**Kick-off: four-wheel rocker rover test bed**

Our soil laboratory needs a rover for measuring wheel slip on loose ground. It has four wheels, each driven and steered on its own, with the two wheels of each side on a rocker. We build two a year, so this is a mid-priced research tool. Our own metal workshop makes it, without moulds or press tools, and it can't cut gears.

**What it must do**
- Carry 3 kg of instruments on top, held by four M3 screws on a 75 mm square, beside a camera with a 1/4-20 thread and a radio antenna.
- Drive at 25 cm/s on the level, climb dry sand at 20° and cross single rocks 60 mm high.
- Turn on the spot and drive straight sideways.
- Keep all four wheels on the ground, with each rocker free to swing 15° both ways, and hold the body steady between them.
- Resolve each wheel's turn to 0.1° while driving one way.
- Run from 24 V at 160 W for 1.5 hours.
- Have a stop button whose release restarts nothing. Stopped or unpowered on the slope, it must not run away.

**Loads**
- 40 Nm about each rocker's pivot.
- 200 N sideways at the tread of any wheel.

**Limits**
- Standing level, with the wheels at any steering angle: 1000 mm long, 700 mm wide and 750 mm high.
- 36 kg without instruments, so that two people can lift it.
- 150 mm free under the body.

**Surroundings and care**
- Beach sand, dry, with some wind, at 0 to 40 °C. It stays indoors when it rains.
- One complete side must come off with hand tools, without opening the body.

**Design reasoning**

## What the sand and rocks ask of each wheel

I budget 28.5 kg, but the parts add up to about 32.5 kg, so I use the heavier figure. With instruments that is 35.5 kg, or 348 N: 87 N on each wheel.

- **Slope:** gravity takes 348 × sin 20° = 119 N. Rolling resistance, taken as 0.2 of the load, adds 65 N. At a 90 mm radius, each wheel needs 184 / 4 × 0.09 = 4.1 Nm.
- **Rock:** a 180 mm wheel meets a 60 mm edge 85 mm ahead of its axle. Lifting its own load takes 87 × 0.085 = 7.4 Nm. A 120 mm wheel would meet that edge at axle height.
- **Steering in place:** the 96 mm tread scrubs at a mean radius of 24 mm, so 87 × 0.8 × 0.024 = 1.7 Nm, plus the sand it ploughs.
- **Two diagonal wheels:** each carries 174 N. With the rocker on its stop, the lever is 0.425 m. Less about 8 Nm from the rocker's own weight, the stop takes 66 Nm.

## Choosing the layout

| Question | Option | Verdict |
|---|---|---|
| Holding the body between the rockers | Springs | Lose: 3 kg placed 135 mm behind the middle adds 4 Nm, and the body nods |
| | Bar across the roof | Loses: it crosses the instrument deck, with open joints in blown sand |
| | Bevel differential inside | Chosen: the body takes the rockers' mean pitch |
| Driving the wheel | Motor on the leg, with a belt | Loses: the belt runs down into the sand |
| | Motor inside the hub | Chosen: only a short cap shows outside |
| Turning the leg | Spur or planetary stage | Loses: wheel loads can turn it back, so it needs a brake |
| | Worm | Chosen: it should hold without current |

The track follows from the stack beside the body: 160 mm half width, 4 mm gap, 20 mm stop block, 4 mm plate and 22 mm to the arm's centre make 210 mm. A steered drum sweeps a radius of 102 mm. A wheelbase of 690 mm keeps that sweep 33 mm ahead of the body's end in plan.

## A driven wheel that keeps sand out

The gearmotor sits in a standing sleeve, and the hub turns round it on two 6809 bearings. Motor torque of 36 mNm × 246 × 0.6 gives 5.3 Nm, and I rate it at 5 Nm, with 8.5 Nm peak. At 7900 / 246 = 32 rpm, the tread runs at 30 cm/s.

An acetal slider between the motor's steel dog and the drive disc passes torque but no bending. Its play costs about 1.5° on reversal, or 2.4 mm at the tread. A felt ring wipes the sleeve, and a gasketed cap with a cable gland closes the motor's end.

## Steering above the wheel

The steering axis passes through the middle of the tread, so drive forces don't turn the leg. A single-start worm drives a 38-tooth bronze wheel, 33 mm between centres. The motor gives 24 mNm × 27 × 0.75 × 38 × 0.27 = 5 Nm; I rate it at 3 Nm, with 6 Nm peak. The worm's lead angle is 3.9°, so it holds at rest if friction exceeds about 0.07. Vibration can lower that friction, so the hold has to be tested on rough ground.

The side load decides the leg's joint. At the collar's shoulder, 200 N × 0.245 m = 49 Nm. Keeping that face shut takes about 11 kN; an M12x1 nut at 45 Nm gives 22 kN.

## Rockers and differential

Each arm is a 40 × 2 tube inside a 45 × 2 tube. The 1 mm of play between these stock sizes is taken up by sleeves that act as dowels and spacers. The head's tenon is held by two M5 screws and two hollow dowels, whose holes are reamed through tube and tenon together.

Each rocker is keyed to a half shaft in two 6004 bearings. A side load of 200 N at one tread acts 386 mm below the pivot and 345 mm ahead of it or behind. It bends the 20 mm shaft with 200 × √(0.386² + 0.345²) = 104 Nm: 104,000 / 785 = 132 MPa, and about 160 MPa at the keyseat.

Three stock mitre gears, module 2.5 with 25 teeth, link the rockers. At 40 Nm and a mean radius of 25.9 mm, each mesh carries 1.54 kN, and the idler 3.1 kN. Its 16 mm neck sees 3080 × 24 / 402 = 184 MPa, so it is alloy steel.

A polyurethane buffer 60 mm below the pivot ends the swing at 20°. The 66 Nm become 1100 N, or about 4 MPa over the 14 mm pin inside it.

## Making two a year

| Pieces | Material | Process | What it asks of the shape |
|---|---|---|---|
| Drum, drive disc, wheel hub, motor sleeve, collar, pivot hub, shaft spacers | 6061-T6 | Turned; all but the spacers then milled, broached or drilled | Round about one axis; the sleeve's two bearing seats reached in one chucking |
| Rocker plates, strut, yoke, cheeks, cross member, floor | 6061-T6 | Laser cut, then drilled or milled | Flat outlines; precise holes come later |
| Steering housing, bearing blocks, stop block, sensor bridge, outer disc | 6061-T6 | Milled | Corners a cutter can reach |
| Arm tubes, rails | 6063-T6 | Sawn, drilled | Straight stock |
| Hood walls, battery tray and strap; top panel | 5052-H32 | Laser cut; all but the panel bent | Inside bend radius of one thickness |
| Shafts, spindle, stop pin, drive dog | 42CrMo4 | Turned; most also milled | Steps that fall toward the ends where possible |
| Crush sleeves, tenon dowels, worm spacer, hub washer | 303 stainless | Turned | Plain tubes |
| Idler bush | Phosphor bronze | Turned | One flange |
| Encoder cap, compass post, antenna foot, sensor tether, grip | PA12 | Powder printed | Hollows open for emptying |
| Drive slider, camera foot | Acetal | Milled, turned | Simple outlines |
| Seals and pads | Felt, foam | Cut flat | Constant thickness |

We buy motors, bearings, worms, gears, sensors, sockets, battery and computer. The circuit boards are FR4.

## Power and hanging cables

Four wheel motors at 1.6 A and 24 V take 154 W. The computer, stop circuit and driver boards take up to 0.6 A, or 14 W. That makes 168 W. A 24 V, 10 Ah pack holds 240 Wh.

Twelve sealed sockets in the floor serve the four corners. The rear wheel cables hang in free 510 mm loops, which must stay slack at full lock with the rocker on its stop; the front ones are also tied to the arms. The stop button opens the motor relay and shorts the motors. Only the start button restores drive.

## Order of assembly and service

1. Join rails, floor and sockets, then fit the differential, which is dowelled together on the bench.
2. Fit boards, computer, compass and battery, then the hood walls.
3. Build wheels and steering heads separately. Join them to the arms, and slide each finished rocker onto its half shaft.
4. Plug in the cables, close the motor caps and fit the top panel.

To remove a side, unplug its cables under the floor and undo one M12 nut.

## Verdict against the brief

| Target | Verdict |
|---|---|
| 3 kg on a 75 mm M3 square; camera, antenna | Met: all three mounts are drawn; a 75 mm strip of the 3 mm panel sees 29 × 320 / 4 / 112.5 = 21 MPa, and yields at about 190 |
| 25 cm/s | Met by calculation: 30 cm/s |
| 20° sand | To be tested: 4.1 Nm needed, 5 Nm rated |
| 60 mm rock | To be tested: 7.4 Nm needed, 8.5 Nm peak; the grousers must grip |
| Spot turn, sideways travel | Angles met: ±90°, stops at ±95°, and a spot turn needs 59°. Torque to be tested: 1.7 Nm plus ploughed sand, 3 Nm rated |
| Four wheels on the ground, steady body, rocker swing of 15° | Met: the differential links the rockers, which swing 20° both ways |
| 40 Nm at each pivot | To be tested; the cross member is estimated at 158 MPa |
| 200 N sideways | To be tested; estimates are 130 MPa in the arm at the tenon and 245 MPa in the strut's screws |
| 1000 × 700 × 750 mm | Met by the structure: 894 × 624 × 661 mm; cable loops to be checked |
| 36 kg | To be weighed: about 32.5 kg, 4 kg over my budget |
| 150 mm underneath | Met by the structure: 277 mm to the rails; the hanging cables, at about 195 mm, to be checked |
| 24 V, 160 W, 1.5 h | To be tested: 240 / 160 = 1.5 h, with no reserve. With all four wheels at rated torque, it is 240 / 168 = 1.43 h; 1.5 h of that takes a 10.5 Ah pack, and steering needs more |
| 0.1° resolution | Met: 360 / 15,744 = 0.023° |
| Safe stop, no runaway | To be tested: the wheels have no brakes, and I expect a creep under 1 cm/s. The laboratory must say if that is allowed; if not, the motors need brakes |
| Dry sand, 0 to 40 °C | To be tested; the hood isn't watertight |
| Side removable | Met: six plugs and one M12 nut, all outside the body |
| Workshop limits | Met: no moulds or press tools, gears bought |
| Middle price | Not costed |

Three more weaknesses remain. Reversal play blurs slip readings just after a change of direction; the brief asks for resolution one way only. Hanging cables can snag: this stays open until the loops get a guard or a higher route. Each steering housing stays paired with the tube it was reamed with, so a spare needs both; I have yet to ask the laboratory about that.

design.py (build123d, millimetres) builds the pieces and their assembly, and ends with product, the parts list, where each made piece names the folder of its shop programs. Its other words: bodies: what moves as one, the first standing still; joins: how the copies of a body hold; joints: a tree, each at 0 in the pose drawn; stops: copies that meet at the end of a range; couples: gears, screws, belts and cables; rolls: how it runs on the floor; order: each copy with the way it comes from, and how far; show: about six seconds of the product at work; along: threaded on before the wire is fixed; carries: the load of its use; yearly: how many are made in a year; spec: the ratings, loads, sizes and flows of such a product; drives: what moves each axis; tools: tool points with their payload; harnesses: wires and cables with their ends, holds and runs, cut to length; tolerances: datums, sizes and fits that matter, by piece. Part 1 of 3:

FILE: design.py
"""Four-wheel rocker rover: a test bed for wheel slip, each wheel driven and steered."""
import math
from collections import defaultdict, namedtuple

from build123d import *


UP, DOWN, FORE, AFT, LEFT, RIGHT = (0, 0, 1), (0, 0, -1), (1, 0, 0), (-1, 0, 0), (0, 1, 0), (0, -1, 0)
STANDING, HANGING = (Align.CENTER, Align.CENTER, Align.MIN), (Align.CENTER, Align.CENTER, Align.MAX)
PITCH = {3: 0.5, 4: 0.7, 5: 0.8, 6: 1, 12: 1.75}
CLEAR = {3: 3.4, 4: 4.5, 5: 5.5}
SINK = 2.24  # ISO 10642 head, in diameters
KEY_DEPTH = {3: (1.8, 1.4), 5: (3, 2.3), 6: (3.5, 2.8)}  # DIN 6885: in the shaft, in the hub
K6, G6, P6, PRESS, SLIP, PILOT = 0.012, 0.02, 0.025, 0.04, 0.05, 0.08  # on the shaft: bearing seat, keyed seat, dowel, press fit, running fit, spigot
N7, LEAD_IN, EDGE_BREAK = 0.01, 0.5, 0.3  # a bearing's housing, under size; chamfers on fits, and on edges that a hand meets
JOURNAL = 0.09  # a journal's play in a bush, of which pressing the bush in takes 0.03

# A hole: kind is plain, sink (for a countersunk screw of size d), tap or ream.
Bore = namedtuple("Bore", "at along d depth kind blind", defaults=("plain", False))
# A turned shape: from z = start, steps of (diameter, z where it ends) outside and inside.
Turned = namedtuple("Turned", "start outer inner edge", defaults=((), LEAD_IN))
Groove = namedtuple("Groove", "d z0 z1")
Keyseat = namedtuple("Keyseat", "shaft width length z")
# Of two dowels, one places the piece in a round hole. The other only clocks it, in a short slot that points toward that hole.
DowelSlot = namedtuple("DowelSlot", "at along toward depth")


def polar(r, angle):
    return r * math.cos(math.radians(angle)), r * math.sin(math.radians(angle))


def bolt_circle(d, count, first=0):
    return [polar(d / 2, first + 360 * k / count) for k in range(count)]


def corners(dx, dy, x=0, y=0):
    return [(x + a * dx / 2, y + b * dy / 2) for a, b in ((1, 1), (-1, 1), (-1, -1), (1, -1))]


def bores(points, z, along, *rest):
    return [Bore((x, y, z), along, *rest) for x, y in points]


# ---- Layout
WHEELBASE, TRACK = 690, 420
PIVOT_Z, WORM_Z = 386, 279
ROCK, STEER, STEER_STOP = 20, 90, 95
STEERED = {"front": 3, "rear": -5}

# ---- Wheel: z along the axle from the wheel's middle, toward the strut
WHEEL_D, WHEEL_W = 180, 96
GROUSERS, GROUSER_H, GROUSER_T = 36, 6, 2.5
GROUSER_ROOT_R = 5.2  # round roots between the grousers
DISC_D, DISC_T, BOSS_D = 164, 3, 108
RIM = WHEEL_W / 2
DISC_SEAT = RIM - DISC_T
DRUM = Turned(-RIM, [(WHEEL_D, RIM)], [(DISC_D, -DISC_SEAT), (145, DISC_SEAT), (DISC_D, RIM)])
DRUM_RELIEF = Groove(163, -39, 39)
DRUM_SCREWS, HUB_SCREWS = bolt_circle(152, 6), bolt_circle(92, 6, 30)
DRUM_BORES = [b for way in (1, -1) for b in bores(DRUM_SCREWS, way * DISC_SEAT, (0, 0, -way), 3, DISC_SEAT - DRUM_RELIEF.z1, "tap")]
DRIVE_DISC = Turned(-64, [(20, -56), (BOSS_D, -RIM), (DISC_D - PILOT, -DISC_SEAT)])
HUB_D, NOSE_ROOM, DISC_RECESS = 64, Groove(16, -62, -DISC_SEAT), (68, 100)
# Oldham coupling: the dog slides along x in the slider, and the slider along y in the drive disc, so the gearhead gives torque only
AXLE_D, AXLE_END, AXLE_SHOULDER = 8, -61, -46.6
AXLE_KEY = Keyseat(AXLE_D, 3, 14, (AXLE_END + AXLE_SHOULDER) / 2)
SLIDER, SLIDER_R, FLOAT, POCKET_FLOOR, END_PLAY = (48, 40, 5), 3, 1, -53.5, 0.2
SLIDER_PLAY, DOG_PLAY = 0.3, 0.15  # the acetal slider stays free in its pocket when hot, and on the dog when cold
DOG_D, DOG_W, DOG_FLANGE = 36, 14, POCKET_FLOOR + SLIDER[2] + 2 * END_PLAY
DRIVE_DOG = Turned(AXLE_END, [(NOSE_ROOM.d - FLOAT, POCKET_FLOOR + 2 * END_PLAY), (DOG_D, AXLE_SHOULDER)], [(AXLE_D, AXLE_SHOULDER)], 0.3)
DOG_SET = Bore((DOG_D / 2, 0, -50), AFT, 3, 13, "tap")
DRIVE_DISC_BORES = bores(DRUM_SCREWS, -RIM, UP, 3, DISC_T, "sink")
BEARINGS = {"6809": (45, 49.2, 58, 7), "6002": (15, 20.4, 32, 9), "6004": (20, 27, 42, 12), "F698": (8, 11.5, 19, 6)}  # bore, inner ring, outside, width
WHEEL_BEARINGS = (-27, 28)
HUB_FACE, HUB_PILOT = 53, 70
WHEEL_HUB = Turned(END_PLAY - RIM, [(HUB_D - PILOT, DISC_SEAT - 1), (HUB_PILOT - PILOT, RIM), (BOSS_D, HUB_FACE)],  # its ends carry both discs
                   [(60, WHEEL_BEARINGS[0]), (58 - N7, WHEEL_BEARINGS[0] + 7), (55, WHEEL_BEARINGS[1]), (58 - N7, HUB_FACE)])
HUB_WAIST = Groove(59, WHEEL_BEARINGS[0] + 11, WHEEL_BEARINGS[1] - 4)
WHEEL_HUB_BORES = bores(HUB_SCREWS, HUB_FACE, DOWN, 3, HUB_FACE - RIM, "tap")
OUTER_DISC_BORES = bores(DRUM_SCREWS, DISC_T, DOWN, 3, DISC_T, "sink") + bores(HUB_SCREWS, DISC_T, DOWN, CLEAR[3], DISC_T)
STRUT_IN, STRUT_T = 56, 6
STRUT_OUT = STRUT_IN + STRUT_T
GEARHEAD_FACE, GEARHEAD_PILOT, SLEEVE_WALL, SLEEVE_PILOT, SEAL_LAND = -43, 16, 3, 37, 52
SLEEVE = Turned(GEARHEAD_FACE - SLEEVE_WALL, [(40, -32), (45 - G6, WHEEL_BEARINGS[1] + 7), (49, 38), (SEAL_LAND, STRUT_IN), (SLEEVE_PILOT - PILOT, STRUT_IN + 3)], [(GEARHEAD_PILOT, GEARHEAD_FACE), (33, STRUT_IN + 3)])
SLEEVE_WAIST = Groove(40, WHEEL_BEARINGS[0] + 8, WHEEL_BEARINGS[1] - 1)  # the standing inner rings slide onto two short seats
CIRCLIP_T = 1.75  # DIN 471
CIRCLIP_GROOVE = Groove(42.5, WHEEL_BEARINGS[0] - 1.85, WHEEL_BEARINGS[0])
GEARHEAD_SCREWS, SLEEVE_SCREWS = bolt_circle(26, 4, 45), bolt_circle(44.5, 4, 45)
SLEEVE_BORES = bores(GEARHEAD_SCREWS, SLEEVE.start, UP, 3, SLEEVE_WALL, "sink") + bores(SLEEVE_SCREWS, STRUT_IN, DOWN, 4, 10, "tap", True)
FELT_T, FELT_SQUEEZE = 5, 0.1  # soft oiled wool felt, SAE F-13, that only wipes its land
DRIVE_MOTOR = Turned(-2, [(GEARHEAD_PILOT - SLIP, 0), (32, 50), (26, 107), (24, 115)])  # gearhead, motor, encoder
WHEEL_CABLE_D, STEER_CABLE_D = 7.5, 4.2
DRIVE_SOCKET_Z = STRUT_OUT + 5

# ---- Leg
YOKE_Z, YOKE_T, YOKE_W, YOKE_R = 194, 10, 100, 38
STRUT_H, STRUT_R = YOKE_Z + YOKE_T - WHEEL_D / 2, 40
STRUT_SCREWS = [(x, STRUT_H - YOKE_T / 2) for x in (-40, 0, 40)]  # M5: 245 MPa with 200 N sideways at the tread
CAP_SIZE, CAP_Y, CAP_H, CAP_ROOF = (48, 76, 8), 8, 13, 2  # width, length, corner radius
CAP_TOP = CAP_Y + CAP_SIZE[1] / 2
CAP_ROOM, CAP_SCREWS, CAP_SCREW_SEAT = (40, 56, 4), corners(30, 66, 0, CAP_Y), 10
# The cap shuts the motor's room: its skirt seats on the strut and squeezes a closed-cell EPDM gasket by 30%, and the cable enters by a gland
CAP_SKIRT, GASKET_T, GASKET_FITTED = 1, 2, 1.4
GLAND_THREAD, GLAND_PITCH, GLAND_FLATS, GLAND_H, GLAND_STUB, GLAND_NUT = 12, 1.5, 16, 17, 8, (15, 3)  # EN 62444; the lock nut's flats and height
GLAND_Z, GLAND_BOSS, GLAND_BOSS_L, GLAND_WALL, GLAND_PLAY = 11, 21, 18, 4, 0.4  # the lock nut is captive behind the wall
STRUT_BORES = (bores(STRUT_SCREWS, STRUT_T, DOWN, CLEAR[5], STRUT_T) + bores(SLEEVE_SCREWS, STRUT_T, DOWN, CLEAR[4], STRUT_T)
               + bores(CAP_SCREWS, STRUT_T, DOWN, 3, STRUT_T, "tap"))
COLLAR_D, COLLAR_PILOT, COLLAR_SCREWS = 65, 32, bolt_circle(45, 4, 45)
YOKE_BORES = bores(COLLAR_SCREWS, 0, UP, 4, YOKE_T, "sink") + [Bore((x, -STRUT_IN, YOKE_T / 2), LEFT, 5, 12, "tap", True) for x, _ in STRUT_SCREWS]

# ---- Rocker, seen from the side with the pivot at the origin
ARM_SLOPE, APEX = 30, 93
OUTER_TUBE, OUTER_WALL, OUTER_FROM, OUTER_TO = 45, 2, 30, 200
INNER_TUBE, INNER_WALL, INNER_FROM, INNER_TO = 40, 2, 112, 326
ARM_ROOT = APEX - OUTER_TUBE / 2 / math.cos(math.radians(ARM_SLOPE))
PLATE_T, PLATE_REACH, PLATE_FOOT = 4, 138, -94


def on_arm(along, above=0, origin=(0, 0)):
    """A point so far along the arm's centre line and so far above it."""
    (ax, az), (bx, bz) = polar(along, -ARM_SLOPE), polar(above, 90 - ARM_SLOPE)
    return ax + bx - origin[0], ARM_ROOT + az + bz - origin[1]


PLATE_BOLTS = [(s, t) for s in (42, 126) for t in (-13, 13)]
LOCK_BOLT, WASHER_T = 178, 0.8
# The stock tubes nest with 1 mm of play. Each bolt's sleeve is a dowel in their outboard walls, and clamps their inboard walls
CRUSH_D, CRUSH_PROUD = 8, 0.5
CRUSH_SLEEVE, LONG_CRUSH_SLEEVE = (Turned(0, [(CRUSH_D - SLIP, length)], [(CLEAR[4], length)], 0.2)
                                   for length in (OUTER_TUBE + CRUSH_PROUD - OUTER_WALL - INNER_WALL, OUTER_TUBE + CRUSH_PROUD - OUTER_WALL))
LIGHTENING_D, LIGHTENING = 13, (234, 272, 310)
SETTING_HOLES = (215, 253)  # small holes midway before the large ones
# The head's tenon is screwed onto the tube's lower wall, and the two outer large holes are reamed in line with its own. Hollow dowels pressed in there
# lead bending and twist into the planes of both side walls, without play: 30 MPa in the tube at peak drive, 130 with 200 N sideways at the tread
TENON_FOOT, TENON_PLAY, TENON_L, TENON_LEAD = INNER_WALL - INNER_TUBE / 2, 0.3, 68, 1
TENON, TENON_DOWELS, TENON_SCREWS = INNER_TUBE - 2 * INNER_WALL - TENON_PLAY, LIGHTENING[1:], [(295, y) for y in (-10, 10)]
TENON_DOWEL = Turned(0, [(LIGHTENING_D + P6, INNER_TUBE)], [(10, INNER_TUBE)])


def tube_bolts(size, wall, start):
    points = [p for p in [*PLATE_BOLTS, (LOCK_BOLT, 0)] if p[0] > start]
    return bores(points, size / 2, DOWN, CRUSH_D, wall, "ream") + bores(points, -size / 2, UP, CLEAR[4], wall)


def through_arm(places, d, kind="plain"):
    return bores([(s, 0) for s in places], INNER_TUBE / 2, DOWN, d, INNER_TUBE, kind)


OUTER_TUBE_BORES = tube_bolts(OUTER_TUBE, OUTER_WALL, OUTER_FROM)
INNER_TUBE_BORES = (tube_bolts(INNER_TUBE, INNER_WALL, INNER_FROM) + through_arm(SETTING_HOLES, CLEAR[4]) + through_arm(LIGHTENING[:1], LIGHTENING_D)
                    + through_arm(TENON_DOWELS, LIGHTENING_D, "ream") + [Bore((s, -INNER_TUBE / 2, y), LEFT, CLEAR[5], INNER_WALL) for s, y in TENON_SCREWS])
PLATE_HALF = [on_arm(PLATE_REACH, -34), on_arm(PLATE_REACH, OUTER_TUBE / 2)]
PLATE_OUTLINE = [(0, PLATE_FOOT), *PLATE_HALF, (0, APEX), *[(-x, y) for x, y in PLATE_HALF[::-1]]]
PLATE_HOLES = [(way * on_arm(*p)[0], on_arm(*p)[1]) for way in (1, -1) for p in PLATE_BOLTS]
PIVOT_BOSS, PIVOT_SCREWS = 34, bolt_circle(58, 6)
# The rocker's stop: on two diagonal wheels, 66 Nm press the buffer with 4 MPa
STOP_RADIUS, STOP_D, BUFFER_D, BUFFER_L, STOP_GAP = 60, 14, 24, 20, 1
STOP_SLOT, STOP_SWING = BUFFER_D + 2 * STOP_GAP, ROCK - math.degrees(STOP_GAP / STOP_RADIUS)
STOP_BLOCK_T, STOP_BLOCK_OUTLINE, STOP_SCREWS = 20, [(0, -91, 40), (47, -62, 5), (47, -37, 5), (-47, -37, 5), (-47, -62, 5)], corners(80, 14, 0, -51)
STOP_BLOCK_BORES = bores(STOP_SCREWS, STOP_BLOCK_T, DOWN, 5, 14, "tap", True)
OUTER_PLATE_BORES = bores(PLATE_HOLES + PIVOT_SCREWS, PLATE_T, DOWN, 4, PLATE_T, "sink")
INNER_PLATE_BORES = bores(PLATE_HOLES, PLATE_T, DOWN, CLEAR[4], PLATE_T) + bores(PIVOT_SCREWS + STOP_SCREWS, PLATE_T, DOWN, CLEAR[5], PLATE_T)

# ---- Steering head: origin on the steering axis at the worm's height, x away from the arm
HEAD_ORIGIN = (WHEELBASE / 2, WORM_Z - PIVOT_Z)
HEAD_W, HEAD_TOP, HEAD_FOOT, HEAD_NOSE, HEAD_CHIN = INNER_TUBE, 25, -33, 24, 28
THROAT_BACK, THROAT_FOOT, THROAT_TOP, HEAD_FILLET = -27, -15.5, 13.5, 8.5
STEER_BEARINGS, STEER_SEAT, STEER_SHOULDER = (-27, HEAD_TOP - 9), 32 - N7, 28
MODULE, WORM_TEETH, WORM_PD, WORM_L, WORM_FACE, BACKLASH = 1.25, 38, 18.5, 22, 12, 0.15  # a stock set for 33 mm between centres
PRESSURE_ANGLE = 20
WORM_LEAD = math.pi * MODULE  # a lead angle of 3.9 degrees
WORM_X = (MODULE * WORM_TEETH + WORM_PD) / 2
CHEEK_T, CHEEK_NOSE, CHEEK_R, WINDOW = 6, 58, 20, (-22, 19, -14, 14)
CHEEK_SCREWS = [(20, 19.5), (20, -25), *[on_arm(INNER_TO + 13, t, HEAD_ORIGIN) for t in (-7, 6)]]
DOWEL_D, DOWEL_L, DOWEL_DEPTH, DOWEL_SLOT_L = 4, 12, 7, 5
CHEEK_DOWELS = [(-22, 19.5), (24, -19.5)]  # the one next to the worm has the round hole, and sets its centre distance
CHEEK_SLOT = DowelSlot((*CHEEK_DOWELS[0], CHEEK_T), DOWN, (*CHEEK_DOWELS[1], CHEEK_T), CHEEK_T)
WORM_JOURNAL, WORM_RING, WORM_SEAT, _ = BEARINGS["F698"]
WORM_FLANGE, STEER_SHAFT, FLAT = (22, 1.5), 6, 0.5
TANG, TANG_L, TANG_PLAY = 3, 7, 0.06  # the gearhead's tang slides in a slot of the worm shaft, and takes no thrust
STEER_MOTOR_SCREWS = bolt_circle(28, 4, 45)
CHEEK_SEAT = Bore((WORM_X, 0, CHEEK_T), DOWN, WORM_SEAT - N7, CHEEK_T, "ream")  # a light press fit
CHEEK_BORES = bores(CHEEK_SCREWS, CHEEK_T, DOWN, CLEAR[3], CHEEK_T) + bores(CHEEK_DOWELS[1:], CHEEK_T, DOWN, DOWEL_D, CHEEK_T, "ream")
MOTOR_CHEEK_BORES = CHEEK_BORES + bores([(WORM_X + x, y) for x, y in STEER_MOTOR_SCREWS], CHEEK_T, DOWN, CLEAR[3], CHEEK_T)
WORM_SHOULDER, CHEEK_OUT = HEAD_W / 2 - WORM_FLANGE[1] - SLIP, HEAD_W / 2 + CHEEK_T
WORM_HUB, WORM_END, WORM_SHAFT_END = 14, 17, CHEEK_OUT - 1.5
WORM = Turned(-WORM_L / 2, [(WORM_PD + 2 * MODULE, WORM_L / 2), (WORM_HUB, WORM_END)], [(WORM_JOURNAL, WORM_END)])
WORM_SET, WORM_FLAT_L = Bore((WORM_HUB / 2, 0, 14), AFT, 3, 3.5), 5
WORM_SHAFT = Turned(-CHEEK_OUT - 1, [(WORM_JOURNAL - G6, WORM_END), (WORM_RING - 0.5, WORM_SHOULDER), (WORM_JOURNAL - G6, WORM_SHAFT_END)], (), 0.3)
WORM_SPACER = Turned(-WORM_SHOULDER, [(WORM_RING - 0.5, WORM.start)], [(WORM_JOURNAL + 0.1, WORM.start)], 0.2)
WORM_WHEEL = Turned(-15, [(28, -WORM_FACE / 2), (51, WORM_FACE / 2)], [(15, WORM_FACE / 2)], 0.3)
WORM_WHEEL_SET = Bore((14, 0, -10.5), AFT, 4, 4.5, "tap")
STEER_GEARHEAD = Turned(-1, [(WORM_SEAT - PILOT, 0), (34, 20)])
STEER_MOTOR = Turned(20, [(29, 44), (27, 49), (25, 78)])
STEER_FLANGE = Turned(44, [(30, 49)], [(27, 49)])  # the metal ring that joins the motor to its gearhead
STEER_ENCODER = Turned(78, [(22, 90)])
# A full nut on a hardened washer draws the collar up its long seat against the spindle's shoulder, with 45 Nm, 22 kN: 90 MPa on each face.
# 200 N sideways at the tread need 11.3 kN to keep the shoulder shut, and bring its edge to 140 MPa
COLLAR_TOP, COLLAR_FOOT, COLLAR_SEAT = HEAD_FOOT - 1.5, YOKE_Z + YOKE_T - WORM_Z, -69
SPINDLE_SHOULDER, LEG_WASHER = 25, (13, 24, 2.5)  # the shoulder is also the lip seal's land; ISO 7089
COLLAR_LEDGE = HEAD_FOOT - 6
COLLAR = Turned(COLLAR_FOOT - 3, [(COLLAR_PILOT - PILOT, COLLAR_FOOT), (COLLAR_D, COLLAR_LEDGE), (34, COLLAR_TOP)], [(28, COLLAR_SEAT), (15, COLLAR_TOP)])
LOCK_RADIUS = 23  # steering stop: two pins on the collar's open ledge, where sand can't pack, meet one under the housing
LOCK_PINS = [polar(LOCK_RADIUS, way * (STEER_STOP + math.degrees(DOWEL_D / LOCK_RADIUS))) for way in (-1, 1)]
COLLAR_BORES = bores(COLLAR_SCREWS, COLLAR_FOOT, UP, 4, 10, "tap", True) + bores(LOCK_PINS, COLLAR_LEDGE, DOWN, DOWEL_D, DOWEL_DEPTH, "ream", True)
BRIDGE_L, BRIDGE_W, BRIDGE_H, TUNNEL_W, TUNNEL_H = 32, 38, 22, 24, 19.5
BRIDGE_SCREWS = [(11, 15.5), (-11, -15.5)]
SENSOR_THREAD, SENSOR_PITCH, SENSOR_D, SENSOR_H, SENSOR_COVER = 10, 0.75, 22, 12.5, (19, 5)
SENSOR_PEG, PEG_D = (8.5, 0), 2  # it clocks the track's dead gap away from the travel
SENSOR_BORES = bores([(0, 0)], BRIDGE_H, DOWN, SENSOR_THREAD + 0.2, BRIDGE_H - TUNNEL_H) + bores([SENSOR_PEG], BRIDGE_H, DOWN, PEG_D + 0.2, BRIDGE_H - TUNNEL_H)
TETHER_FOOT, TETHER_POST, TETHER_POSTS, TETHER_ROOF = 3, 2.5, corners(24, 16), (28, 22)
NOSE_D, NOSE_END, NOSE_SET = 10, 16, 12  # a shaft's nose under the sensor, from the bridge's foot
SPINDLE_PITCH, SPINDLE_RELIEFS = 1, (Groove(10.5, COLLAR_SEAT - 0.5, COLLAR_SEAT + 1.5), Groove(10.5, HEAD_TOP - 1.5, HEAD_TOP + 0.5))
SPINDLE = Turned(COLLAR_SEAT - 15, [(12, SPINDLE_RELIEFS[0].z1), (15 - G6, COLLAR_TOP), (SPINDLE_SHOULDER, STEER_BEARINGS[0] - 1), (20, STEER_BEARINGS[0]),
                                   (15 + K6, STEER_BEARINGS[0] + 9), (15 - G6, SPINDLE_RELIEFS[1].z0), (12, HEAD_TOP + 8), (NOSE_D, HEAD_TOP + NOSE_END)])
LOWER_SPACER, UPPER_SPACER = (Turned(z0, [(20, z1)], [(15.1, z1)], 0.3) for z0, z1 in ((STEER_BEARINGS[0] + 9, WORM_WHEEL.start), (WORM_FACE / 2, STEER_BEARINGS[1])))
SPINDLE_KEYS = (Keyseat(15, 5, 18, -54), Keyseat(15, 5, 18, -5.5))


def sensor_socket(face):
    return [Bore((0, 0, face + NOSE_END), DOWN, STEER_SHAFT, 8, "ream", True), Bore((NOSE_D / 2, 0, face + NOSE_SET), AFT, 3, 2.5, "tap")]


def head_point(xz, y=0):
    return xz[0], y, xz[1]


HOUSING_BORES = ([Bore(head_point(p, way * HEAD_W / 2), (0, -way, 0), 3, 8, "tap", True) for way in (1, -1) for p in CHEEK_SCREWS]
                 + [Bore(head_point(p, way * HEAD_W / 2), (0, -way, 0), DOWEL_D, DOWEL_DEPTH, "ream", True) for way in (1, -1) for p in CHEEK_DOWELS]
                 + bores(BRIDGE_SCREWS, HEAD_TOP, DOWN, 3, HEAD_TOP - THROAT_TOP, "tap")
                 + bores([(LOCK_RADIUS, 0)], HEAD_FOOT, UP, DOWEL_D, DOWEL_DEPTH, "ream", True))
TENON_BORES = [Bore(head_point(on_arm(s, TENON_FOOT, HEAD_ORIGIN), y), head_point(polar(1, 90 - ARM_SLOPE)), 5, 12, "tap", True) for s, y in TENON_SCREWS]
TENON_SEATS = [Bore(head_point(on_arm(s, 0, HEAD_ORIGIN), way * TENON / 2), (0, -way, 0), LIGHTENING_D, TENON + 1, "ream") for way in (1, -1) for s in TENON_DOWELS]

# ---- Differential: z along each shaft from the body's centre
MITRE_MODULE, MITRE_TEETH, MITRE_FACE, MITRE_BACK, MITRE_FRONT, MITRE_BORE, MITRE_HUB, MITRE_SET = 2.5, 25, 15, 50, 23, 16, 44, 43
MITRE_KEY = Keyseat(MITRE_BORE, 5, 18, 38.5)
BLOCK_W, BLOCK_T, BLOCK_SHOULDER, BLOCK_FACES = 52, 16, 36, (69, 124)
BLOCK_SEAT = (42 - N7, 12)
PLATE_IN, HUB_END = (TRACK - INNER_TUBE) / 2 - OUTER_WALL, 241
PLATE_OUT = PLATE_IN + OUTER_TUBE + CRUSH_PROUD
SHAFT_RELIEF = Groove(9.5, HUB_END - 1, HUB_END + 2.5)
HALF_SHAFT = Turned(MITRE_FRONT + 1, [(MITRE_BORE - G6, MITRE_BACK), (20 + K6, BLOCK_FACES[0]), (24, BLOCK_FACES[1]), (20 + K6, BLOCK_FACES[1] + 12), (20 - G6, SHAFT_RELIEF.z0), (12, HUB_END + 20)])
HUB_KEY = Keyseat(20, 6, 40, TRACK / 2)
PIVOT_HUB = Turned(PLATE_IN - PLATE_T - 0.5, [(PIVOT_BOSS - 0.2, PLATE_IN), (68, PLATE_OUT), (PIVOT_BOSS - 0.2, HUB_END)], [(20, HUB_END)])
PIVOT_FLANGE = 9
PIVOT_WAIST = Groove(36, PLATE_IN + PIVOT_FLANGE, PLATE_OUT - PIVOT_FLANGE)
PIVOT_HUB_BORES = [b for z, way, d in ((PLATE_IN, UP, 5), (PLATE_OUT, DOWN, 4)) for b in bores([(y, x) for x, y in PIVOT_SCREWS], z, way, d, PIVOT_FLANGE, "tap")]
PIVOT_SPACER = Turned(BLOCK_FACES[1] + 12, [(26, PIVOT_HUB.start)], [(20.2, PIVOT_HUB.start)])
BUFFER_AT = PLATE_IN - PLATE_T - STOP_GAP - BUFFER_L
STOP_PIN = Turned(BLOCK_FACES[1], [(STOP_D + PRESS, BLOCK_FACES[1] + BLOCK_T), (STOP_D - PILOT, BUFFER_AT + BUFFER_L)])  # 140 MPa on two diagonal wheels
HUB_WASHER_T = 4
HUB_WASHER = Turned(0, [(28, HUB_WASHER_T)], [(12.5, HUB_WASHER_T)])
IDLER_FROM, IDLER_T, IDLER_SEAT = 53, 30, 25
IDLER_TO = IDLER_FROM + IDLER_T
IDLER_BUSH = Turned(MITRE_BACK + JOURNAL, [(34, IDLER_FROM), (IDLER_SEAT + PRESS, IDLER_TO)], [(20, IDLER_TO)], 0.3)
IDLER_SHAFT = Turned(MITRE_FRONT + 1, [(MITRE_BORE - G6, MITRE_BACK), (20 - JOURNAL, IDLER_TO + JOURNAL), (23, IDLER_TO + 5), (NOSE_D, IDLER_TO + NOSE_END)], (), 0.3)

# ---- Body
BODY_L, BODY_W, FLOOR_Z, FLOOR_T, WALL_H, LID_T = 420, 320, 300, 3, 175, 3
LID_Z = FLOOR_Z + WALL_H + LID_T
RAIL, RAIL_WALL = 20, 2
RAIL_X, RAIL_Y = (BODY_L - RAIL) / 2, (BODY_W - RAIL) / 2
SIDE_T, END_T, FLANGE = 1.5, 2, 18
SEAM_X, SEAM = 38, 0.6
WALL_END, END_FLANGE_W, WALL_NOTCH = BODY_L / 2 - END_T - SEAM / 2, BODY_W - 2 * FLANGE - 1, 2 * END_T + 0.5
CLINCH_HOLE, TIP_RELIEF, SHAFT_HOLE = 4.2, 4, 28
SEAM_SEAL, SEAL_BITE = (25, WALL_H - 2, 10), 1  # closed-cell foam behind each corner and seam of the hood
PIVOT_SEAL_W, PIVOT_SEAL_T = 40, 3
LONG_WALL_SCREWS, SHORT_WALL_SCREWS, END_WALL_SCREWS = (-190, -60), (56, 190), (-90, 90)
SIDE_RAIL_BOLTS, END_RAIL_BOLTS = (-160, 160), (-120, 120)


def rail_bores(places):
    """The screws bear inside the top wall, and go in by an access hole below."""
    points = [(x, 0) for x in places]
    return bores(points, RAIL / 2, DOWN, CLEAR[3], RAIL_WALL) + bores(points, -RAIL / 2, UP, 7, RAIL_WALL)


def round_body(side, end):
    """Points along the right side and the front, and the same half a turn on."""
    half = [(x, -RAIL_Y) for x in side] + [(RAIL_X, y) for y in end]
    return half + [(-x, -y) for x, y in half]


WALL_SCREWS, RAIL_BOLTS = round_body(LONG_WALL_SCREWS + SHORT_WALL_SCREWS, END_WALL_SCREWS), round_body(SIDE_RAIL_BOLTS, END_RAIL_BOLTS)
SIDE_RAIL_BORES, END_RAIL_BORES = rail_bores(LONG_WALL_SCREWS + SHORT_WALL_SCREWS + SIDE_RAIL_BOLTS), rail_bores(END_WALL_SCREWS + END_RAIL_BOLTS)
CROSS_T, CROSS_W, CROSS_L = 10, 56, 280  # 158 MPa with 40 Nm on each half shaft
BLOCK_H = PIVOT_Z - FLOOR_Z - CROSS_T
BLOCK_SCREW_X, BLOCK_DOWEL_X, IDLER_SCREW_Z = 20, 10, (6, IDLER_T - 6)
BLOCK_YS = [way * y for way in (-1, 1) for y in (BLOCK_FACES[0] - BLOCK_T / 2, BLOCK_FACES[1] + BLOCK_T / 2)]
PILLOW_SCREWS, PILLOW_DOWELS = ([(way * x, y) for y in BLOCK_YS for way in (-1, 1)] for x in (BLOCK_SCREW_X, BLOCK_DOWEL_X))
IDLER_SCREWS = [(IDLER_FROM + z, way * BLOCK_SCREW_X) for z in IDLER_SCREW_Z for way in (-1, 0, 1)]
IDLER_DOWELS = [(IDLER_FROM + IDLER_T / 2, way * BLOCK_DOWEL_X) for way in (-1, 1)]
CROSS_SCREWS, HEAD_HOLE = corners(2 * BLOCK_SCREW_X, 168) + corners(2 * BLOCK_SCREW_X, 224), 10  # the blocks' screw heads pass through the floor
CROSS_BORES = (bores(PILLOW_SCREWS + IDLER_SCREWS, CROSS_T, DOWN, CLEAR[5], CROSS_T) + bores(PILLOW_DOWELS + IDLER_DOWELS, CROSS_T, DOWN, DOWEL_D, CROSS_T, "ream")
               + bores(CROSS_SCREWS, 0, UP, 5, CROSS_T, "tap"))


def block_feet(screws, ways, slot):
    return ([Bore((way * BLOCK_SCREW_X, -BLOCK_H, z), LEFT, 5, 12, "tap", True) for z in screws for way in ways]
            + [Bore(slot.toward, LEFT, DOWEL_D, DOWEL_DEPTH, "ream", True)])


PILLOW_SLOT, IDLER_SLOT = (DowelSlot((BLOCK_DOWEL_X, -BLOCK_H, t / 2), LEFT, (-BLOCK_DOWEL_X, -BLOCK_H, t / 2), DOWEL_DEPTH) for t in (BLOCK_T, IDLER_T))
PILLOW_BORES = block_feet([BLOCK_T / 2], (-1, 1), PILLOW_SLOT) + bores([(0, -STOP_RADIUS)], BLOCK_T, DOWN, STOP_D, BLOCK_T, "ream")
IDLER_BORES = block_feet(IDLER_SCREW_Z, (-1, 0, 1), IDLER_SLOT) + bores([(-y, x) for x, y in BRIDGE_SCREWS], IDLER_T, DOWN, 3, 9, "tap", True)
ANTENNA_AT, ANTENNA_D, ANTENNA_L, FOOT_SIZE, FOOT_TOP, FOOT_H, BULKHEAD = (-58, -88), 7, 155, (42, 48), 12, 28, 6.5
CAMERA_AT, CAMERA_FOOT, CAMERA_LEAD = (-22, 0), Turned(0, [(20, 9)], [(6.6, 9)]), -34
CAMERA_LEG_X, TILT_SCREW_AT = 25, (-24, -22, 10)
GRIP_L, GRIP_W, GRIP_H, GRIP_X = 92, 12, 7, -8
GROMMET_HOLE, USB_D = 19, 3  # the hole passes the camera's plug
LID_HOLES = [(*ANTENNA_AT, BULKHEAD), (*CAMERA_AT, 6.6), (CAMERA_AT[0] + CAMERA_LEAD, 0, GROMMET_HOLE)]
PAYLOAD_X, SPARE_FIXING = -135, (-32, 110)
PAYLOAD_FIXINGS = corners(75, 75, PAYLOAD_X)  # clinch nuts for instruments, behind the camera and out of its view, shut by flush screws
LID_BORES = (bores(WALL_SCREWS + PAYLOAD_FIXINGS, LID_T, DOWN, 3, LID_T, "sink")
             + bores([*PAYLOAD_FIXINGS, SPARE_FIXING], 0, UP, CLINCH_HOLE, LID_T))
SMA_THREAD, SMA_PITCH, SMA_STUB = 6.35, 0.706, 9  # the antenna ends in an SMA bulkhead jack, 1/4-36

# ---- Electrics
BOARD_T, STANDOFF_L = 1.6, 10
BOARD_Z = FLOOR_Z - FLOOR_T + STANDOFF_L
DRIVER_SIZE, DRIVER_AT, POWER_SIZE, POWER_AT = (72, 80), (153, 68), (72, 100), (72, -88)
DRIVER_PLUGS = {"J1": (0, -30), "J2": (0, 23), "J3": (0, 34)}
POWER_PLUGS = {"J1": (-21.6, 36), "J2": (-22, -34), "J3": (24, -32), "J4": (24, -15), "J5": (24, 19), "J6": (24, 2), "J7": (24.5, 34)}
DRIVER_HOLES, POWER_HOLES = corners(DRIVER_SIZE[0] - 8, DRIVER_SIZE[1] - 8), corners(POWER_SIZE[0] - 8, POWER_SIZE[1] - 8)
STANDOFFS = [(cx + x, cy + y) for cx, cy in corners(2 * DRIVER_AT[0], 2 * DRIVER_AT[1]) for x, y in DRIVER_HOLES] + [(POWER_AT[0] + x, POWER_AT[1] + y) for x, y in POWER_HOLES]
# Sealed sockets in the floor, three at each corner, go in from above with their leads and plugs on.
Socket = namedtuple("Socket", "at thread nut mouth plug")
SOCKETS = {"Wheel socket": Socket((131, 124), 16, "Socket nut M16", 12.2, "push-pull 6"), "Steering socket": Socket((157, 124), 12, "Socket nut M12", 8, "M8 6"),
           "Sensor socket": Socket((178, 124), 12, "Socket nut M12", 8, "M8 3")}
SOCKET_H = 10
BATTERY, BATTERY_X, TRAY_T, TRAY_LIP, STRAP_W, STRAP_FOOT = (70, 140, 100), -72, 1.5, 14, 30, 22
PAD, PAD_FITTED, PAD_Y = (STRAP_W, 20, 5), 3.5, 57  # foam under the strap, squeezed by 30%
STRAP_H = BATTERY[2] + PAD_FITTED
STRAP_SCREW_Y, TRAY_L = BATTERY[1] / 2 + 13, BATTERY[1] + 2 * STRAP_FOOT
COMPUTER, COMPUTER_AT, COMPUTER_EAR = (70, 84, 34), (72, 86), 2
COMPUTER_SCREWS = corners(50, COMPUTER[1] + 10)
COMPASS_X, POST, COMPASS = 166, (40, 24, 40), (36, 24, 14)
POST_SCREWS, POST_FOOT = [(0, -19), (0, 19)], 5
SWITCHES = {"Main switch": (-50, 110, 12), "Stop button": (35, 110, 16), "Start button": (-90, 110, 16), "Charge socket": (-10, 110, 12)}  # across the rear wall, above the floor, thread
FLOOR_BORES = (bores(RAIL_BOLTS, FLOOR_T, DOWN, 3, FLOOR_T, "tap") + bores(STANDOFFS, FLOOR_T, DOWN, CLINCH_HOLE, FLOOR_T)
               + bores([(BATTERY_X, way * STRAP_SCREW_Y) for way in (-1, 1)], FLOOR_T, DOWN, CLEAR[4], FLOOR_T)
               + bores([(COMPUTER_AT[0] + x, COMPUTER_AT[1] + y) for x, y in COMPUTER_SCREWS] + [(COMPASS_X + x, y) for x, y in POST_SCREWS], FLOOR_T, DOWN, 3, FLOOR_T, "tap"))


# ======== Features that several pieces share

def contour(shape, inside=False):
    """The (r, z) corners along the outside or the bore of a turned shape, with its edges chamfered."""
    steps, sign, c = (shape.inner, -1, shape.edge) if inside else (shape.outer, 1, shape.edge)
    points, z = [], shape.start
    for k, (d, end) in enumerate(steps):
        r = d / 2
        first, last = k == 0 or sign * (d - steps[k - 1][0]) > 2 * c, k == len(steps) - 1 or sign * (d - steps[k + 1][0]) > 2 * c
        blend = k > 0 and abs(d - steps[k - 1][0]) < 2 * c
        points += [(r - sign * c, z), (r, z + c)] if first else [(r, z + c * blend)]
        points += [(r, end - c), (r - sign * c, end)] if last else [(r, end)]
        z = end
    return points


def section(shape):
    bore = contour(shape, True) or [(0, shape.start), (0, shape.outer[-1][1])]
    with BuildSketch(Plane.XZ) as half:
        Polygon(*contour(shape), *bore[::-1], align=None)
    return half.sketch


def drilled(bore):
    """Size and depth of the drill that starts a hole."""
    if bore.kind == "tap":
        return bore.d - PITCH[bore.d], bore.depth + 3 * PITCH[bore.d] * bore.blind
    if bore.kind == "ream":
        return round(bore.d - 0.2, 1), bore.depth + 1 * bore.blind
    return CLEAR[bore.d] if bore.kind == "sink" else bore.d, bore.depth


def drill(holes):
    alike = defaultdict(list)
    for bore in holes:
        alike[bore._replace(at=None, along=None)].append(Plane(bore.at, z_dir=bore.along).location)
    for bore, mouths in alike.items():
        d, depth = drilled(bore)
        with Locations(*mouths):
            Cylinder(max(d, bore.d) / 2, bore.depth, align=STANDING, mode=Mode.SUBTRACT)
            if bore.kind == "sink":
                Cone(SINK * bore.d / 2, bore.d / 2, (SINK - 1) * bore.d / 2, align=STANDING, mode=Mode.SUBTRACT)
            if bore.kind == "ream":
                Cone(bore.d / 2 + 0.3, bore.d / 2 - 0.2, 0.5, align=STANDING, mode=Mode.SUBTRACT)
            if bore.blind:
                Cylinder(d / 2, depth, align=STANDING, mode=Mode.SUBTRACT)
                with Locations((0, 0, depth)):
                    Cone(d / 2, 0, 0.3 * d, align=STANDING, mode=Mode.SUBTRACT)


def slot_outline(slot, wider=0):
    with BuildSketch(Plane(slot.at, Vector(slot.toward) - slot.at, slot.along)) as outline:
        SlotOverall(DOWEL_SLOT_L + 2 * wider, DOWEL_D + 2 * wider)
    return outline.sketch


def dowel_slot(slot):
    extrude(slot_outline(slot), slot.depth, mode=Mode.SUBTRACT)
    extrude(slot_outline(slot, EDGE_BREAK), LEAD_IN, taper=45, mode=Mode.SUBTRACT)


def groove(g, out_to):
    with BuildSketch(Plane.XY.offset(g.z0)) as ring:
        Circle(out_to / 2)
        Circle(g.d / 2, mode=Mode.SUBTRACT)
    extrude(ring.sketch, g.z1 - g.z0, mode=Mode.SUBTRACT)


def waist(g, from_d):
    """A wide groove with a lead-in at each rim."""
    r, c = from_d / 2, LEAD_IN
    with BuildSketch(Plane.XZ) as cut:
        Polygon((g.d / 2, g.z0), (r - c, g.z0), (r + c, g.z0 - 2 * c), (r + c, g.z1 + 2 * c), (r - c, g.z1), (g.d / 2, g.z1), align=None)
    revolve(cut.sketch, Axis.Z, mode=Mode.SUBTRACT)


def two_flats(across, z0, z1, size):
    with Locations((0, (across + size) / 2, z0), (0, -(across + size) / 2, z0)):
        Box(size, size, z1 - z0, align=STANDING, mode=Mode.SUBTRACT)


def key_floor(key):
    return key.shaft / 2 - KEY_DEPTH[key.width][0]


def keyseat(key):
    with BuildSketch(Plane((key_floor(key), 0, key.z), UP, FORE)) as slot:
        SlotOverall(key.length, key.width)
    extrude(slot.sketch, key.width, mode=Mode.SUBTRACT)


def keyway(shaft, width, z0, z1):
    with Locations((0, 0, z0)):
        Box(shaft / 2 + KEY_DEPTH[width][1], width, z1 - z0, align=(Align.MIN, Align.CENTER, Align.MIN), mode=Mode.SUBTRACT)


def seat(z, along, d, depth):
    """A bearing seat on the z axis, with its lead-in."""
    with Locations(Plane((0, 0, z), z_dir=along)):
        Cylinder(d / 2, depth, align=STANDING, mode=Mode.SUBTRACT)
        Cone(d / 2 + LEAD_IN, d / 2 - LEAD_IN, 2 * LEAD_IN, align=STANDING, mode=Mode.SUBTRACT)


def rounded(points):
    """A polygon of (x, y) or (x, y, corner radius)."""
    with BuildSketch() as outline:
        Polygon(*[p[:2] for p in points], align=None)
        for x, y, r in (p for p in points if len(p) == 3):
            fillet(outline.vertices().sort_by_distance((x, y, 0))[0], r)
    return outline.sketch


def tapered(radius, half, shoulder, end):
    """A round end about the origin that widens along +y to a square one."""
    touch = polar(radius, math.degrees(math.atan2(shoulder, half) - math.acos(radius / math.hypot(half, shoulder))))
    with BuildSketch() as outline:
        with BuildLine():
            Polyline(touch, (half, shoulder), (half, end), (-half, end), (-half, shoulder), (-touch[0], touch[1]))
            ThreePointArc((-touch[0], touch[1]), (0, -radius), touch)
        make_face()
    return outline.sketch


def bent(points, t):
    """The section of a sheet along its middle line, bent at an inside radius of one thickness."""
    with BuildSketch() as strip:
        with BuildLine():
            FilletPolyline(*points, radius=1.5 * t)
        trace(line_width=t)
    return strip.sketch


def involute(module, teeth, backlash, root, tip, count=4):
    """Points up one flank, as (radius, degrees from the tooth's middle)."""
    pitch, alpha = module * teeth / 2, math.radians(PRESSURE_ANGLE)
    base = pitch * math.cos(alpha)
    low, points = max(base, root), []
    for k in range(count):
        r = low + (tip - low) * k / (count - 1)
        a = math.acos(base / r)
        points.append((r, math.degrees((math.pi * module / 2 - backlash) / (2 * pitch) + math.tan(alpha) - alpha - math.tan(a) + a)))
    return points


# ======== Wheel

def grouser_gap():
    """The room between two grousers, centred on +x and open beyond the tips."""
    half, floor = 180 / GROUSERS, WHEEL_D / 2 - GROUSER_H
    flank = lambda x: x * math.tan(math.radians(half)) - GROUSER_T / 2 / math.cos(math.radians(half))
    far = WHEEL_D / 2 + 8
    return rounded([(floor, flank(floor), GROUSER_ROOT_R), (floor, -flank(floor), GROUSER_ROOT_R), (far, -flank(far)), (far, flank(far))])


def make_drum():
    gap = grouser_gap()
    with BuildPart() as p:
        revolve(section(DRUM), Axis.Z)
        Cylinder(DRUM_RELIEF.d / 2, DRUM_RELIEF.z1 - DRUM_RELIEF.z0, mode=Mode.SUBTRACT)
        with BuildSketch():
            with PolarLocations(0, GROUSERS, 180 / GROUSERS):
                add(gap)
        extrude(amount=RIM, both=True, mode=Mode.SUBTRACT)
        drill(DRUM_BORES)
    return p.part


def slider_pocket():
    return rounded([(x, y, SLIDER_R) for x, y in corners(SLIDER[0], SLIDER[1] + FLOAT)])


def make_drive_disc():
    with BuildPart() as p:
        revolve(section(DRIVE_DISC), Axis.Z)
        seat(-DISC_SEAT, DOWN, HUB_D, DISC_T)
        groove(Groove(DISC_RECESS[0], POCKET_FLOOR, -DISC_SEAT), DISC_RECESS[1])
        extrude(Pos(0, 0, POCKET_FLOOR) * slider_pocket(), -RIM - POCKET_FLOOR, mode=Mode.SUBTRACT)
        chamfer(p.faces().filter_by(Plane.XY).sort_by_distance((0, HUB_D / 2 - 2, -RIM))[0].inner_wires()[0].edges(), LEAD_IN)
        drill([Bore((0, 0, NOSE_ROOM.z1), DOWN, NOSE_ROOM.d, NOSE_ROOM.z1 - NOSE_ROOM.z0), *DRIVE_DISC_BORES])
    return p.part


def make_drive_dog():
    with BuildPart() as p:
        revolve(section(DRIVE_DOG), Axis.Z)
        two_flats(DOG_W - DOG_PLAY, AXLE_END, DOG_FLANGE, DOG_D)
        keyway(AXLE_D, AXLE_KEY.width, AXLE_END, AXLE_SHOULDER)
        drill([DOG_SET])
    return p.part


def slider_outline():
    with BuildSketch() as outline:
        RectangleRounded(SLIDER[0] - SLIDER_PLAY, SLIDER[1], SLIDER_R)
        RectangleRounded(DOG_D + 2 * FLOAT, DOG_W, 2, mode=Mode.SUBTRACT)
    return outline.sketch


def make_drive_slider():
    with BuildPart() as p:
        extrude(slider_outline(), SLIDER[2])
        chamfer(p.edges().group_by(Axis.Z)[-1], 0.3)
    return p.part


def make_outer_disc():
    with BuildPart() as p:
        with BuildSketch():
            Circle((DISC_D - PILOT) / 2)
            Circle(HUB_PILOT / 2, mode=Mode.SUBTRACT)
        extrude(amount=DISC_T)
        drill(OUTER_DISC_BORES)
    return p.part


def make_wheel_hub():
    with BuildPart() as p:
        revolve(section(WHEEL_HUB), Axis.Z)
        waist(HUB_WAIST, WHEEL_HUB.outer[0][0])
        drill(WHEEL_HUB_BORES)
    return p.part


def make_motor_sleeve():
    with BuildPart() as p:
        revolve(section(SLEEVE), Axis.Z)
        waist(SLEEVE_WAIST, SLEEVE.outer[1][0])
        groove(CIRCLIP_GROOVE, SEAL_LAND)
        drill(SLEEVE_BORES)
    return p.part


def make_felt_seal():
    with BuildPart() as p:
        with BuildSketch():
            Circle(BEARINGS["6809"][2] / 2)
            Circle(SEAL_LAND / 2 - FELT_SQUEEZE, mode=Mode.SUBTRACT)
        extrude(amount=FELT_T)
    return p.part


# ======== Leg

def strut_outline():
    return tapered(STRUT_R, YOKE_W / 2, STRUT_H - YOKE_T, STRUT_H)


def make_strut():
    with BuildPart() as p:
        extrude(strut_outline(), STRUT_T)
        seat(0, UP, SLEEVE_PILOT, STRUT_T)
        drill(STRUT_BORES)
    return p.part


def cap_outline(size, inset=0):
    with BuildSketch() as outline:
        with Locations((0, CAP_Y)):
            RectangleRounded(size[0] - 2 * inset, size[1] - 2 * inset, size[2] - inset)
    return outline.sketch


def gland_barrel(d, mode):
    """A round-ended barrel on the gland's axis."""
    r, end = d / 2, CAP_TOP - GLAND_BOSS_L
    with BuildSketch(Plane.YZ) as half:
        with BuildLine():
            Polyline((end - r, GLAND_Z), (CAP_TOP, GLAND_Z), (CAP_TOP, GLAND_Z - r), (end, GLAND_Z - r))
            RadiusArc((end, GLAND_Z - r), (end - r, GLAND_Z), r)
        make_face()
    revolve(half.sketch, Axis((0, CAP_TOP, GLAND_Z), RIGHT), mode=mode)


def make_encoder_cap():
    with BuildPart() as p:
        extrude(cap_outline(CAP_SIZE), CAP_H)
        chamfer(p.edges().group_by(Axis.Z)[-1], 1.5)
        gland_barrel(GLAND_BOSS, Mode.ADD)
        extrude(cap_outline(CAP_ROOM), CAP_H - CAP_ROOF, mode=Mode.SUBTRACT)
        extrude(cap_outline(CAP_SIZE, CAP_SKIRT), GASKET_FITTED, mode=Mode.SUBTRACT)
        gland_barrel(GLAND_THREAD + GLAND_PLAY, Mode.SUBTRACT)
        with BuildSketch(Plane.XZ.offset(GLAND_WALL - CAP_TOP)):  # the lock nut's slot
            Rectangle(GLAND_NUT[0] + GLAND_PLAY, GLAND_Z, align=(Align.CENTER, Align.MIN))
            with Locations((0, GLAND_Z)):
                RegularPolygon((GLAND_NUT[0] + GLAND_PLAY) / 2, 6, major_radius=False, rotation=90)
        extrude(amount=GLAND_NUT[1] + GLAND_PLAY, mode=Mode.SUBTRACT)
        with Locations(*[(x, y, CAP_H) for x, y in CAP_SCREWS]):
            CounterBoreHole(CLEAR[3] / 2, 3.25, CAP_H - CAP_SCREW_SEAT)
    return p.part


def make_cap_gasket():
    with BuildPart() as p:
        extrude(cap_outline(CAP_SIZE, CAP_SKIRT), GASKET_T)
        extrude(cap_outline(CAP_ROOM), GASKET_T, mode=Mode.SUBTRACT)
        with Locations(*CAP_SCREWS):
            Hole(CLEAR[3] / 2)
    return p.part


def yoke_outline():
    return tapered(YOKE_R, YOKE_W / 2, STRUT_IN - 16, STRUT_IN).rotate(Axis.Z, 180)


def make_yoke():
    with BuildPart() as p:
        extrude(yoke_outline(), YOKE_T)
        seat(0, UP, COLLAR_PILOT, YOKE_T)
        drill(YOKE_BORES)
    return p.part


def make_collar():
    with BuildPart() as p:
        revolve(section(COLLAR), Axis.Z)
        keyway(15, 5, COLLAR_SEAT, COLLAR_TOP)
        drill(COLLAR_BORES)
    return p.part


def make_spindle():
    with BuildPart() as p:
        revolve(section(SPINDLE), Axis.Z)
        for relief in SPINDLE_RELIEFS:
            groove(relief, 13)
        for key in SPINDLE_KEYS:
            keyseat(key)
        drill(sensor_socket(HEAD_TOP))
    return p.part


def make_lower_spacer():
    with BuildPart() as p:
        revolve(section(LOWER_SPACER), Axis.Z)
    return p.part


def make_upper_spacer():
    with BuildPart() as p:
        revolve(section(UPPER_SPACER), Axis.Z)
    return p.part

# ======== Steering head

def make_worm_shaft():
    with BuildPart() as p:
        revolve(section(WORM_SHAFT), Axis.Z)
        with Locations((0, 0, WORM_SHAFT_END)):
            Box(WORM_RING, TANG + TANG_PLAY, TANG_L, align=HANGING, mode=Mode.SUBTRACT)
        with Locations((WORM_JOURNAL / 2, 0, WORM_SET.at[2])):
            Box(2 * FLAT, WORM_JOURNAL, WORM_FLAT_L, mode=Mode.SUBTRACT)
    return p.part


def make_worm_spacer():
    with BuildPart() as p:
        revolve(section(WORM_SPACER), Axis.Z)
    return p.part


def arm_meets(above, z):
    """Where a line along the arm reaches the height z of the head."""
    x0, z0 = on_arm(INNER_TO, above, HEAD_ORIGIN)
    return x0 + (z0 - z) / math.tan(math.radians(ARM_SLOPE)), z


def housing_outline():
    tip, top = INNER_TO - TENON_L, TENON_FOOT + TENON
    return rounded([(HEAD_CHIN, HEAD_FOOT, 1), (HEAD_CHIN, THROAT_FOOT, 1), (THROAT_BACK, THROAT_FOOT, HEAD_FILLET), (THROAT_BACK, THROAT_TOP, HEAD_FILLET),
                    (HEAD_NOSE, THROAT_TOP, 1), (HEAD_NOSE, HEAD_TOP, 1), (*arm_meets(top, HEAD_TOP), HEAD_FILLET),
                    (*on_arm(tip, top, HEAD_ORIGIN), 2), (*on_arm(tip, TENON_FOOT, HEAD_ORIGIN), 2), (*arm_meets(TENON_FOOT, HEAD_FOOT), HEAD_FILLET)])


def make_steering_housing():
    with BuildPart() as p:
        extrude(Plane.XZ * housing_outline(), HEAD_W / 2, both=True)
        with Locations(Location(head_point(on_arm(INNER_TO, 0, HEAD_ORIGIN)), (0, ARM_SLOPE, 0))):
            with Locations((0, HEAD_W / 2, 0), (0, -HEAD_W / 2, 0)):  # the tenon's shoulders
                Box(TENON_L + 1, HEAD_W - TENON, OUTER_TUBE, align=(Align.MAX, Align.CENTER, Align.CENTER), mode=Mode.SUBTRACT)
            with Locations((-TENON_L, TENON / 2, 0), (-TENON_L, -TENON / 2, 0)):  # its lead-in
                Box(TENON_LEAD * math.sqrt(2), TENON_LEAD * math.sqrt(2), OUTER_TUBE, rotation=(0, 0, 45), mode=Mode.SUBTRACT)
        Hole(STEER_SHOULDER / 2)
        seat(HEAD_TOP, DOWN, STEER_SEAT, HEAD_TOP - STEER_BEARINGS[1])
        seat(HEAD_FOOT, UP, STEER_SEAT, STEER_BEARINGS[0] + 9 - HEAD_FOOT)
        drill(HOUSING_BORES + TENON_BORES + TENON_SEATS)
    return p.part


def make_tenon_dowel():
    with BuildPart() as p:
        revolve(section(TENON_DOWEL), Axis.Z)
    return p.part


def cheek_outline():
    back, low = INNER_TO + 0.5, -INNER_TUBE / 2
    x, z = on_arm(back, 0, HEAD_ORIGIN)
    plate = rounded([(CHEEK_NOSE, HEAD_FOOT, CHEEK_R), (CHEEK_NOSE, HEAD_TOP, CHEEK_R), (x + (HEAD_TOP - z) * math.tan(math.radians(ARM_SLOPE)), HEAD_TOP, 2),
                     (*on_arm(back, low, HEAD_ORIGIN), 2), (*arm_meets(low, HEAD_FOOT), 10)])
    with BuildSketch() as outline:
        add(plate)
        with Locations(((WINDOW[0] + WINDOW[1]) / 2, (WINDOW[2] + WINDOW[3]) / 2)):
            RectangleRounded(WINDOW[1] - WINDOW[0], WINDOW[3] - WINDOW[2], 3, mode=Mode.SUBTRACT)
    return outline.sketch


def make_outer_cheek():
    with BuildPart() as p:
        extrude(cheek_outline(), CHEEK_T)
        drill([CHEEK_SEAT, *CHEEK_BORES])
        dowel_slot(CHEEK_SLOT)
    return p.part


def make_motor_cheek():
    with BuildPart() as p:
        extrude(cheek_outline(), CHEEK_T)
        drill([CHEEK_SEAT, *MOTOR_CHEEK_BORES])
        dowel_slot(CHEEK_SLOT)
    return p.part


def bridge_outline():
    return rounded([(x, y, 2) for x, y in corners(BRIDGE_L, BRIDGE_W)])


def make_sensor_bridge():
    with BuildPart() as p:
        extrude(bridge_outline(), BRIDGE_H)
        Box(BRIDGE_L, TUNNEL_W, TUNNEL_H, align=STANDING, mode=Mode.SUBTRACT)
        drill(SENSOR_BORES)
        with Locations(*BRIDGE_SCREWS):
            Hole(CLEAR[3] / 2)
    return p.part


def make_sensor_tether():
    """Its thin posts keep the rocker angle sensor from turning, and let it follow the idler's play."""
    with BuildPart() as p:
        extrude(bridge_outline(), TETHER_FOOT)
        Hole(IDLER_SEAT / 2)
        with Locations(*BRIDGE_SCREWS):
            Hole(CLEAR[3] / 2)
        with Locations(*TETHER_POSTS):
            Box(TETHER_POST, TETHER_POST, TUNNEL_H, align=STANDING)
        with BuildSketch(Plane.XY.offset(TUNNEL_H)):
            RectangleRounded(*TETHER_ROOF, 2)
        extrude(amount=BRIDGE_H - TUNNEL_H)
        drill(SENSOR_BORES)
    return p.part


# ======== Rocker

def square_tube(size, wall, start):
    with BuildSketch(Plane.YZ.offset(start)) as tube:
        Rectangle(size, size)
        Rectangle(size - 2 * wall, size - 2 * wall, mode=Mode.SUBTRACT)
    return tube.sketch


def make_outer_tube():
    with BuildPart() as p:
        extrude(square_tube(OUTER_TUBE, OUTER_WALL, OUTER_FROM), OUTER_TO - OUTER_FROM)
        drill(OUTER_TUBE_BORES)
    return p.part


def make_inner_tube():
    with BuildPart() as p:
        extrude(square_tube(INNER_TUBE, INNER_WALL, INNER_FROM), INNER_TO - INNER_FROM)
        drill(INNER_TUBE_BORES)
    return p.part


def make_mirrored_inner_tube():
    tube = make_inner_tube()
    with BuildPart() as p:
        mirror(tube, Plane.XY)
    return p.part


def make_long_crush_sleeve():
    with BuildPart() as p:
        revolve(section(LONG_CRUSH_SLEEVE), Axis.Z)
    return p.part


def make_crush_sleeve():
    with BuildPart() as p:
        revolve(section(CRUSH_SLEEVE), Axis.Z)
    return p.part


def plate_outline():
    plate = rounded([(x, y, 4 if x else 20) for x, y in PLATE_OUTLINE])
    with BuildSketch() as outline:
        add(plate)
        Circle(PIVOT_BOSS / 2, mode=Mode.SUBTRACT)
    return outline.sketch


def stop_block_outline():
    block = rounded(STOP_BLOCK_OUTLINE)
    with BuildSketch() as outline:
        add(block)
        with BuildLine(mode=Mode.PRIVATE):
            path = CenterArc((0, 0), STOP_RADIUS, -90 - STOP_SWING, 2 * STOP_SWING)
        SlotArc(path, STOP_SLOT, mode=Mode.SUBTRACT)  # its round ends cradle the buffer
    return outline.sketch


def make_stop_block():
    with BuildPart() as p:
        extrude(stop_block_outline(), STOP_BLOCK_T)
        drill(STOP_BLOCK_BORES)
    return p.part


def make_outer_plate():
    with BuildPart() as p:
        extrude(plate_outline(), PLATE_T)
        drill(OUTER_PLATE_BORES)
    return p.part


def make_inner_plate():
    with BuildPart() as p:
        extrude(plate_outline(), PLATE_T)
        drill(INNER_PLATE_BORES)
    return p.part


def make_pivot_hub():
    with BuildPart() as p:
        revolve(section(PIVOT_HUB), Axis.Z)
        waist(PIVOT_WAIST, PIVOT_HUB.outer[1][0])
        keyway(HUB_KEY.shaft, HUB_KEY.width, PIVOT_HUB.start, HUB_END)
        drill(PIVOT_HUB_BORES)
    return p.part


def make_hub_washer():
    with BuildPart() as p:
        revolve(section(HUB_WASHER), Axis.Z)
    return p.part


def make_pivot_spacer():
    with BuildPart() as p:
        revolve(section(PIVOT_SPACER), Axis.Z)
    return p.part


# ======== Differential

def make_half_shaft():
    with BuildPart() as p:
        revolve(section(HALF_SHAFT), Axis.Z)
        groove(SHAFT_RELIEF, 13)
        keyseat(MITRE_KEY)
        keyseat(HUB_KEY)
    return p.part


def make_stop_pin():
    with BuildPart() as p:
        revolve(section(STOP_PIN), Axis.Z)
    return p.part


def make_idler_shaft():
    with BuildPart() as p:
        revolve(section(IDLER_SHAFT), Axis.Z)
        keyseat(MITRE_KEY)
        drill(sensor_socket(IDLER_TO))
    return p.part


def make_idler_bush():
    with BuildPart() as p:
        revolve(section(IDLER_BUSH), Axis.Z)
    return p.part


def block_outline():
    half = BLOCK_W / 2
    return rounded([(half, -BLOCK_H, 1), (half, half, 20), (-half, half, 20), (-half, -BLOCK_H, 1)])


def make_pillow_block():
    with BuildPart() as p:
        extrude(block_outline(), BLOCK_T)
        Hole(BLOCK_SHOULDER / 2)
        seat(BLOCK_T, DOWN, *BLOCK_SEAT)
        drill(PILLOW_BORES)
        dowel_slot(PILLOW_SLOT)
    return p.part


def make_idler_block():
    with BuildPart() as p:
        extrude(block_outline(), IDLER_T)
        seat(0, UP, IDLER_SEAT, IDLER_T)
        drill(IDLER_BORES)
        dowel_slot(IDLER_SLOT)
    return p.part


def cross_outline():
    x, y = CROSS_W / 2, CROSS_L / 2
    return rounded([(x, -y, 2), (x, -x, 6), (IDLER_TO + 2, -x, 2), (IDLER_TO + 2, x, 2), (x, x, 6), (x, y, 2), (-x, y, 2), (-x, -y, 2)])


def make_cross_member():
    with BuildPart() as p:
        extrude(cross_outline(), CROSS_T)
        drill(CROSS_BORES)
    return p.part
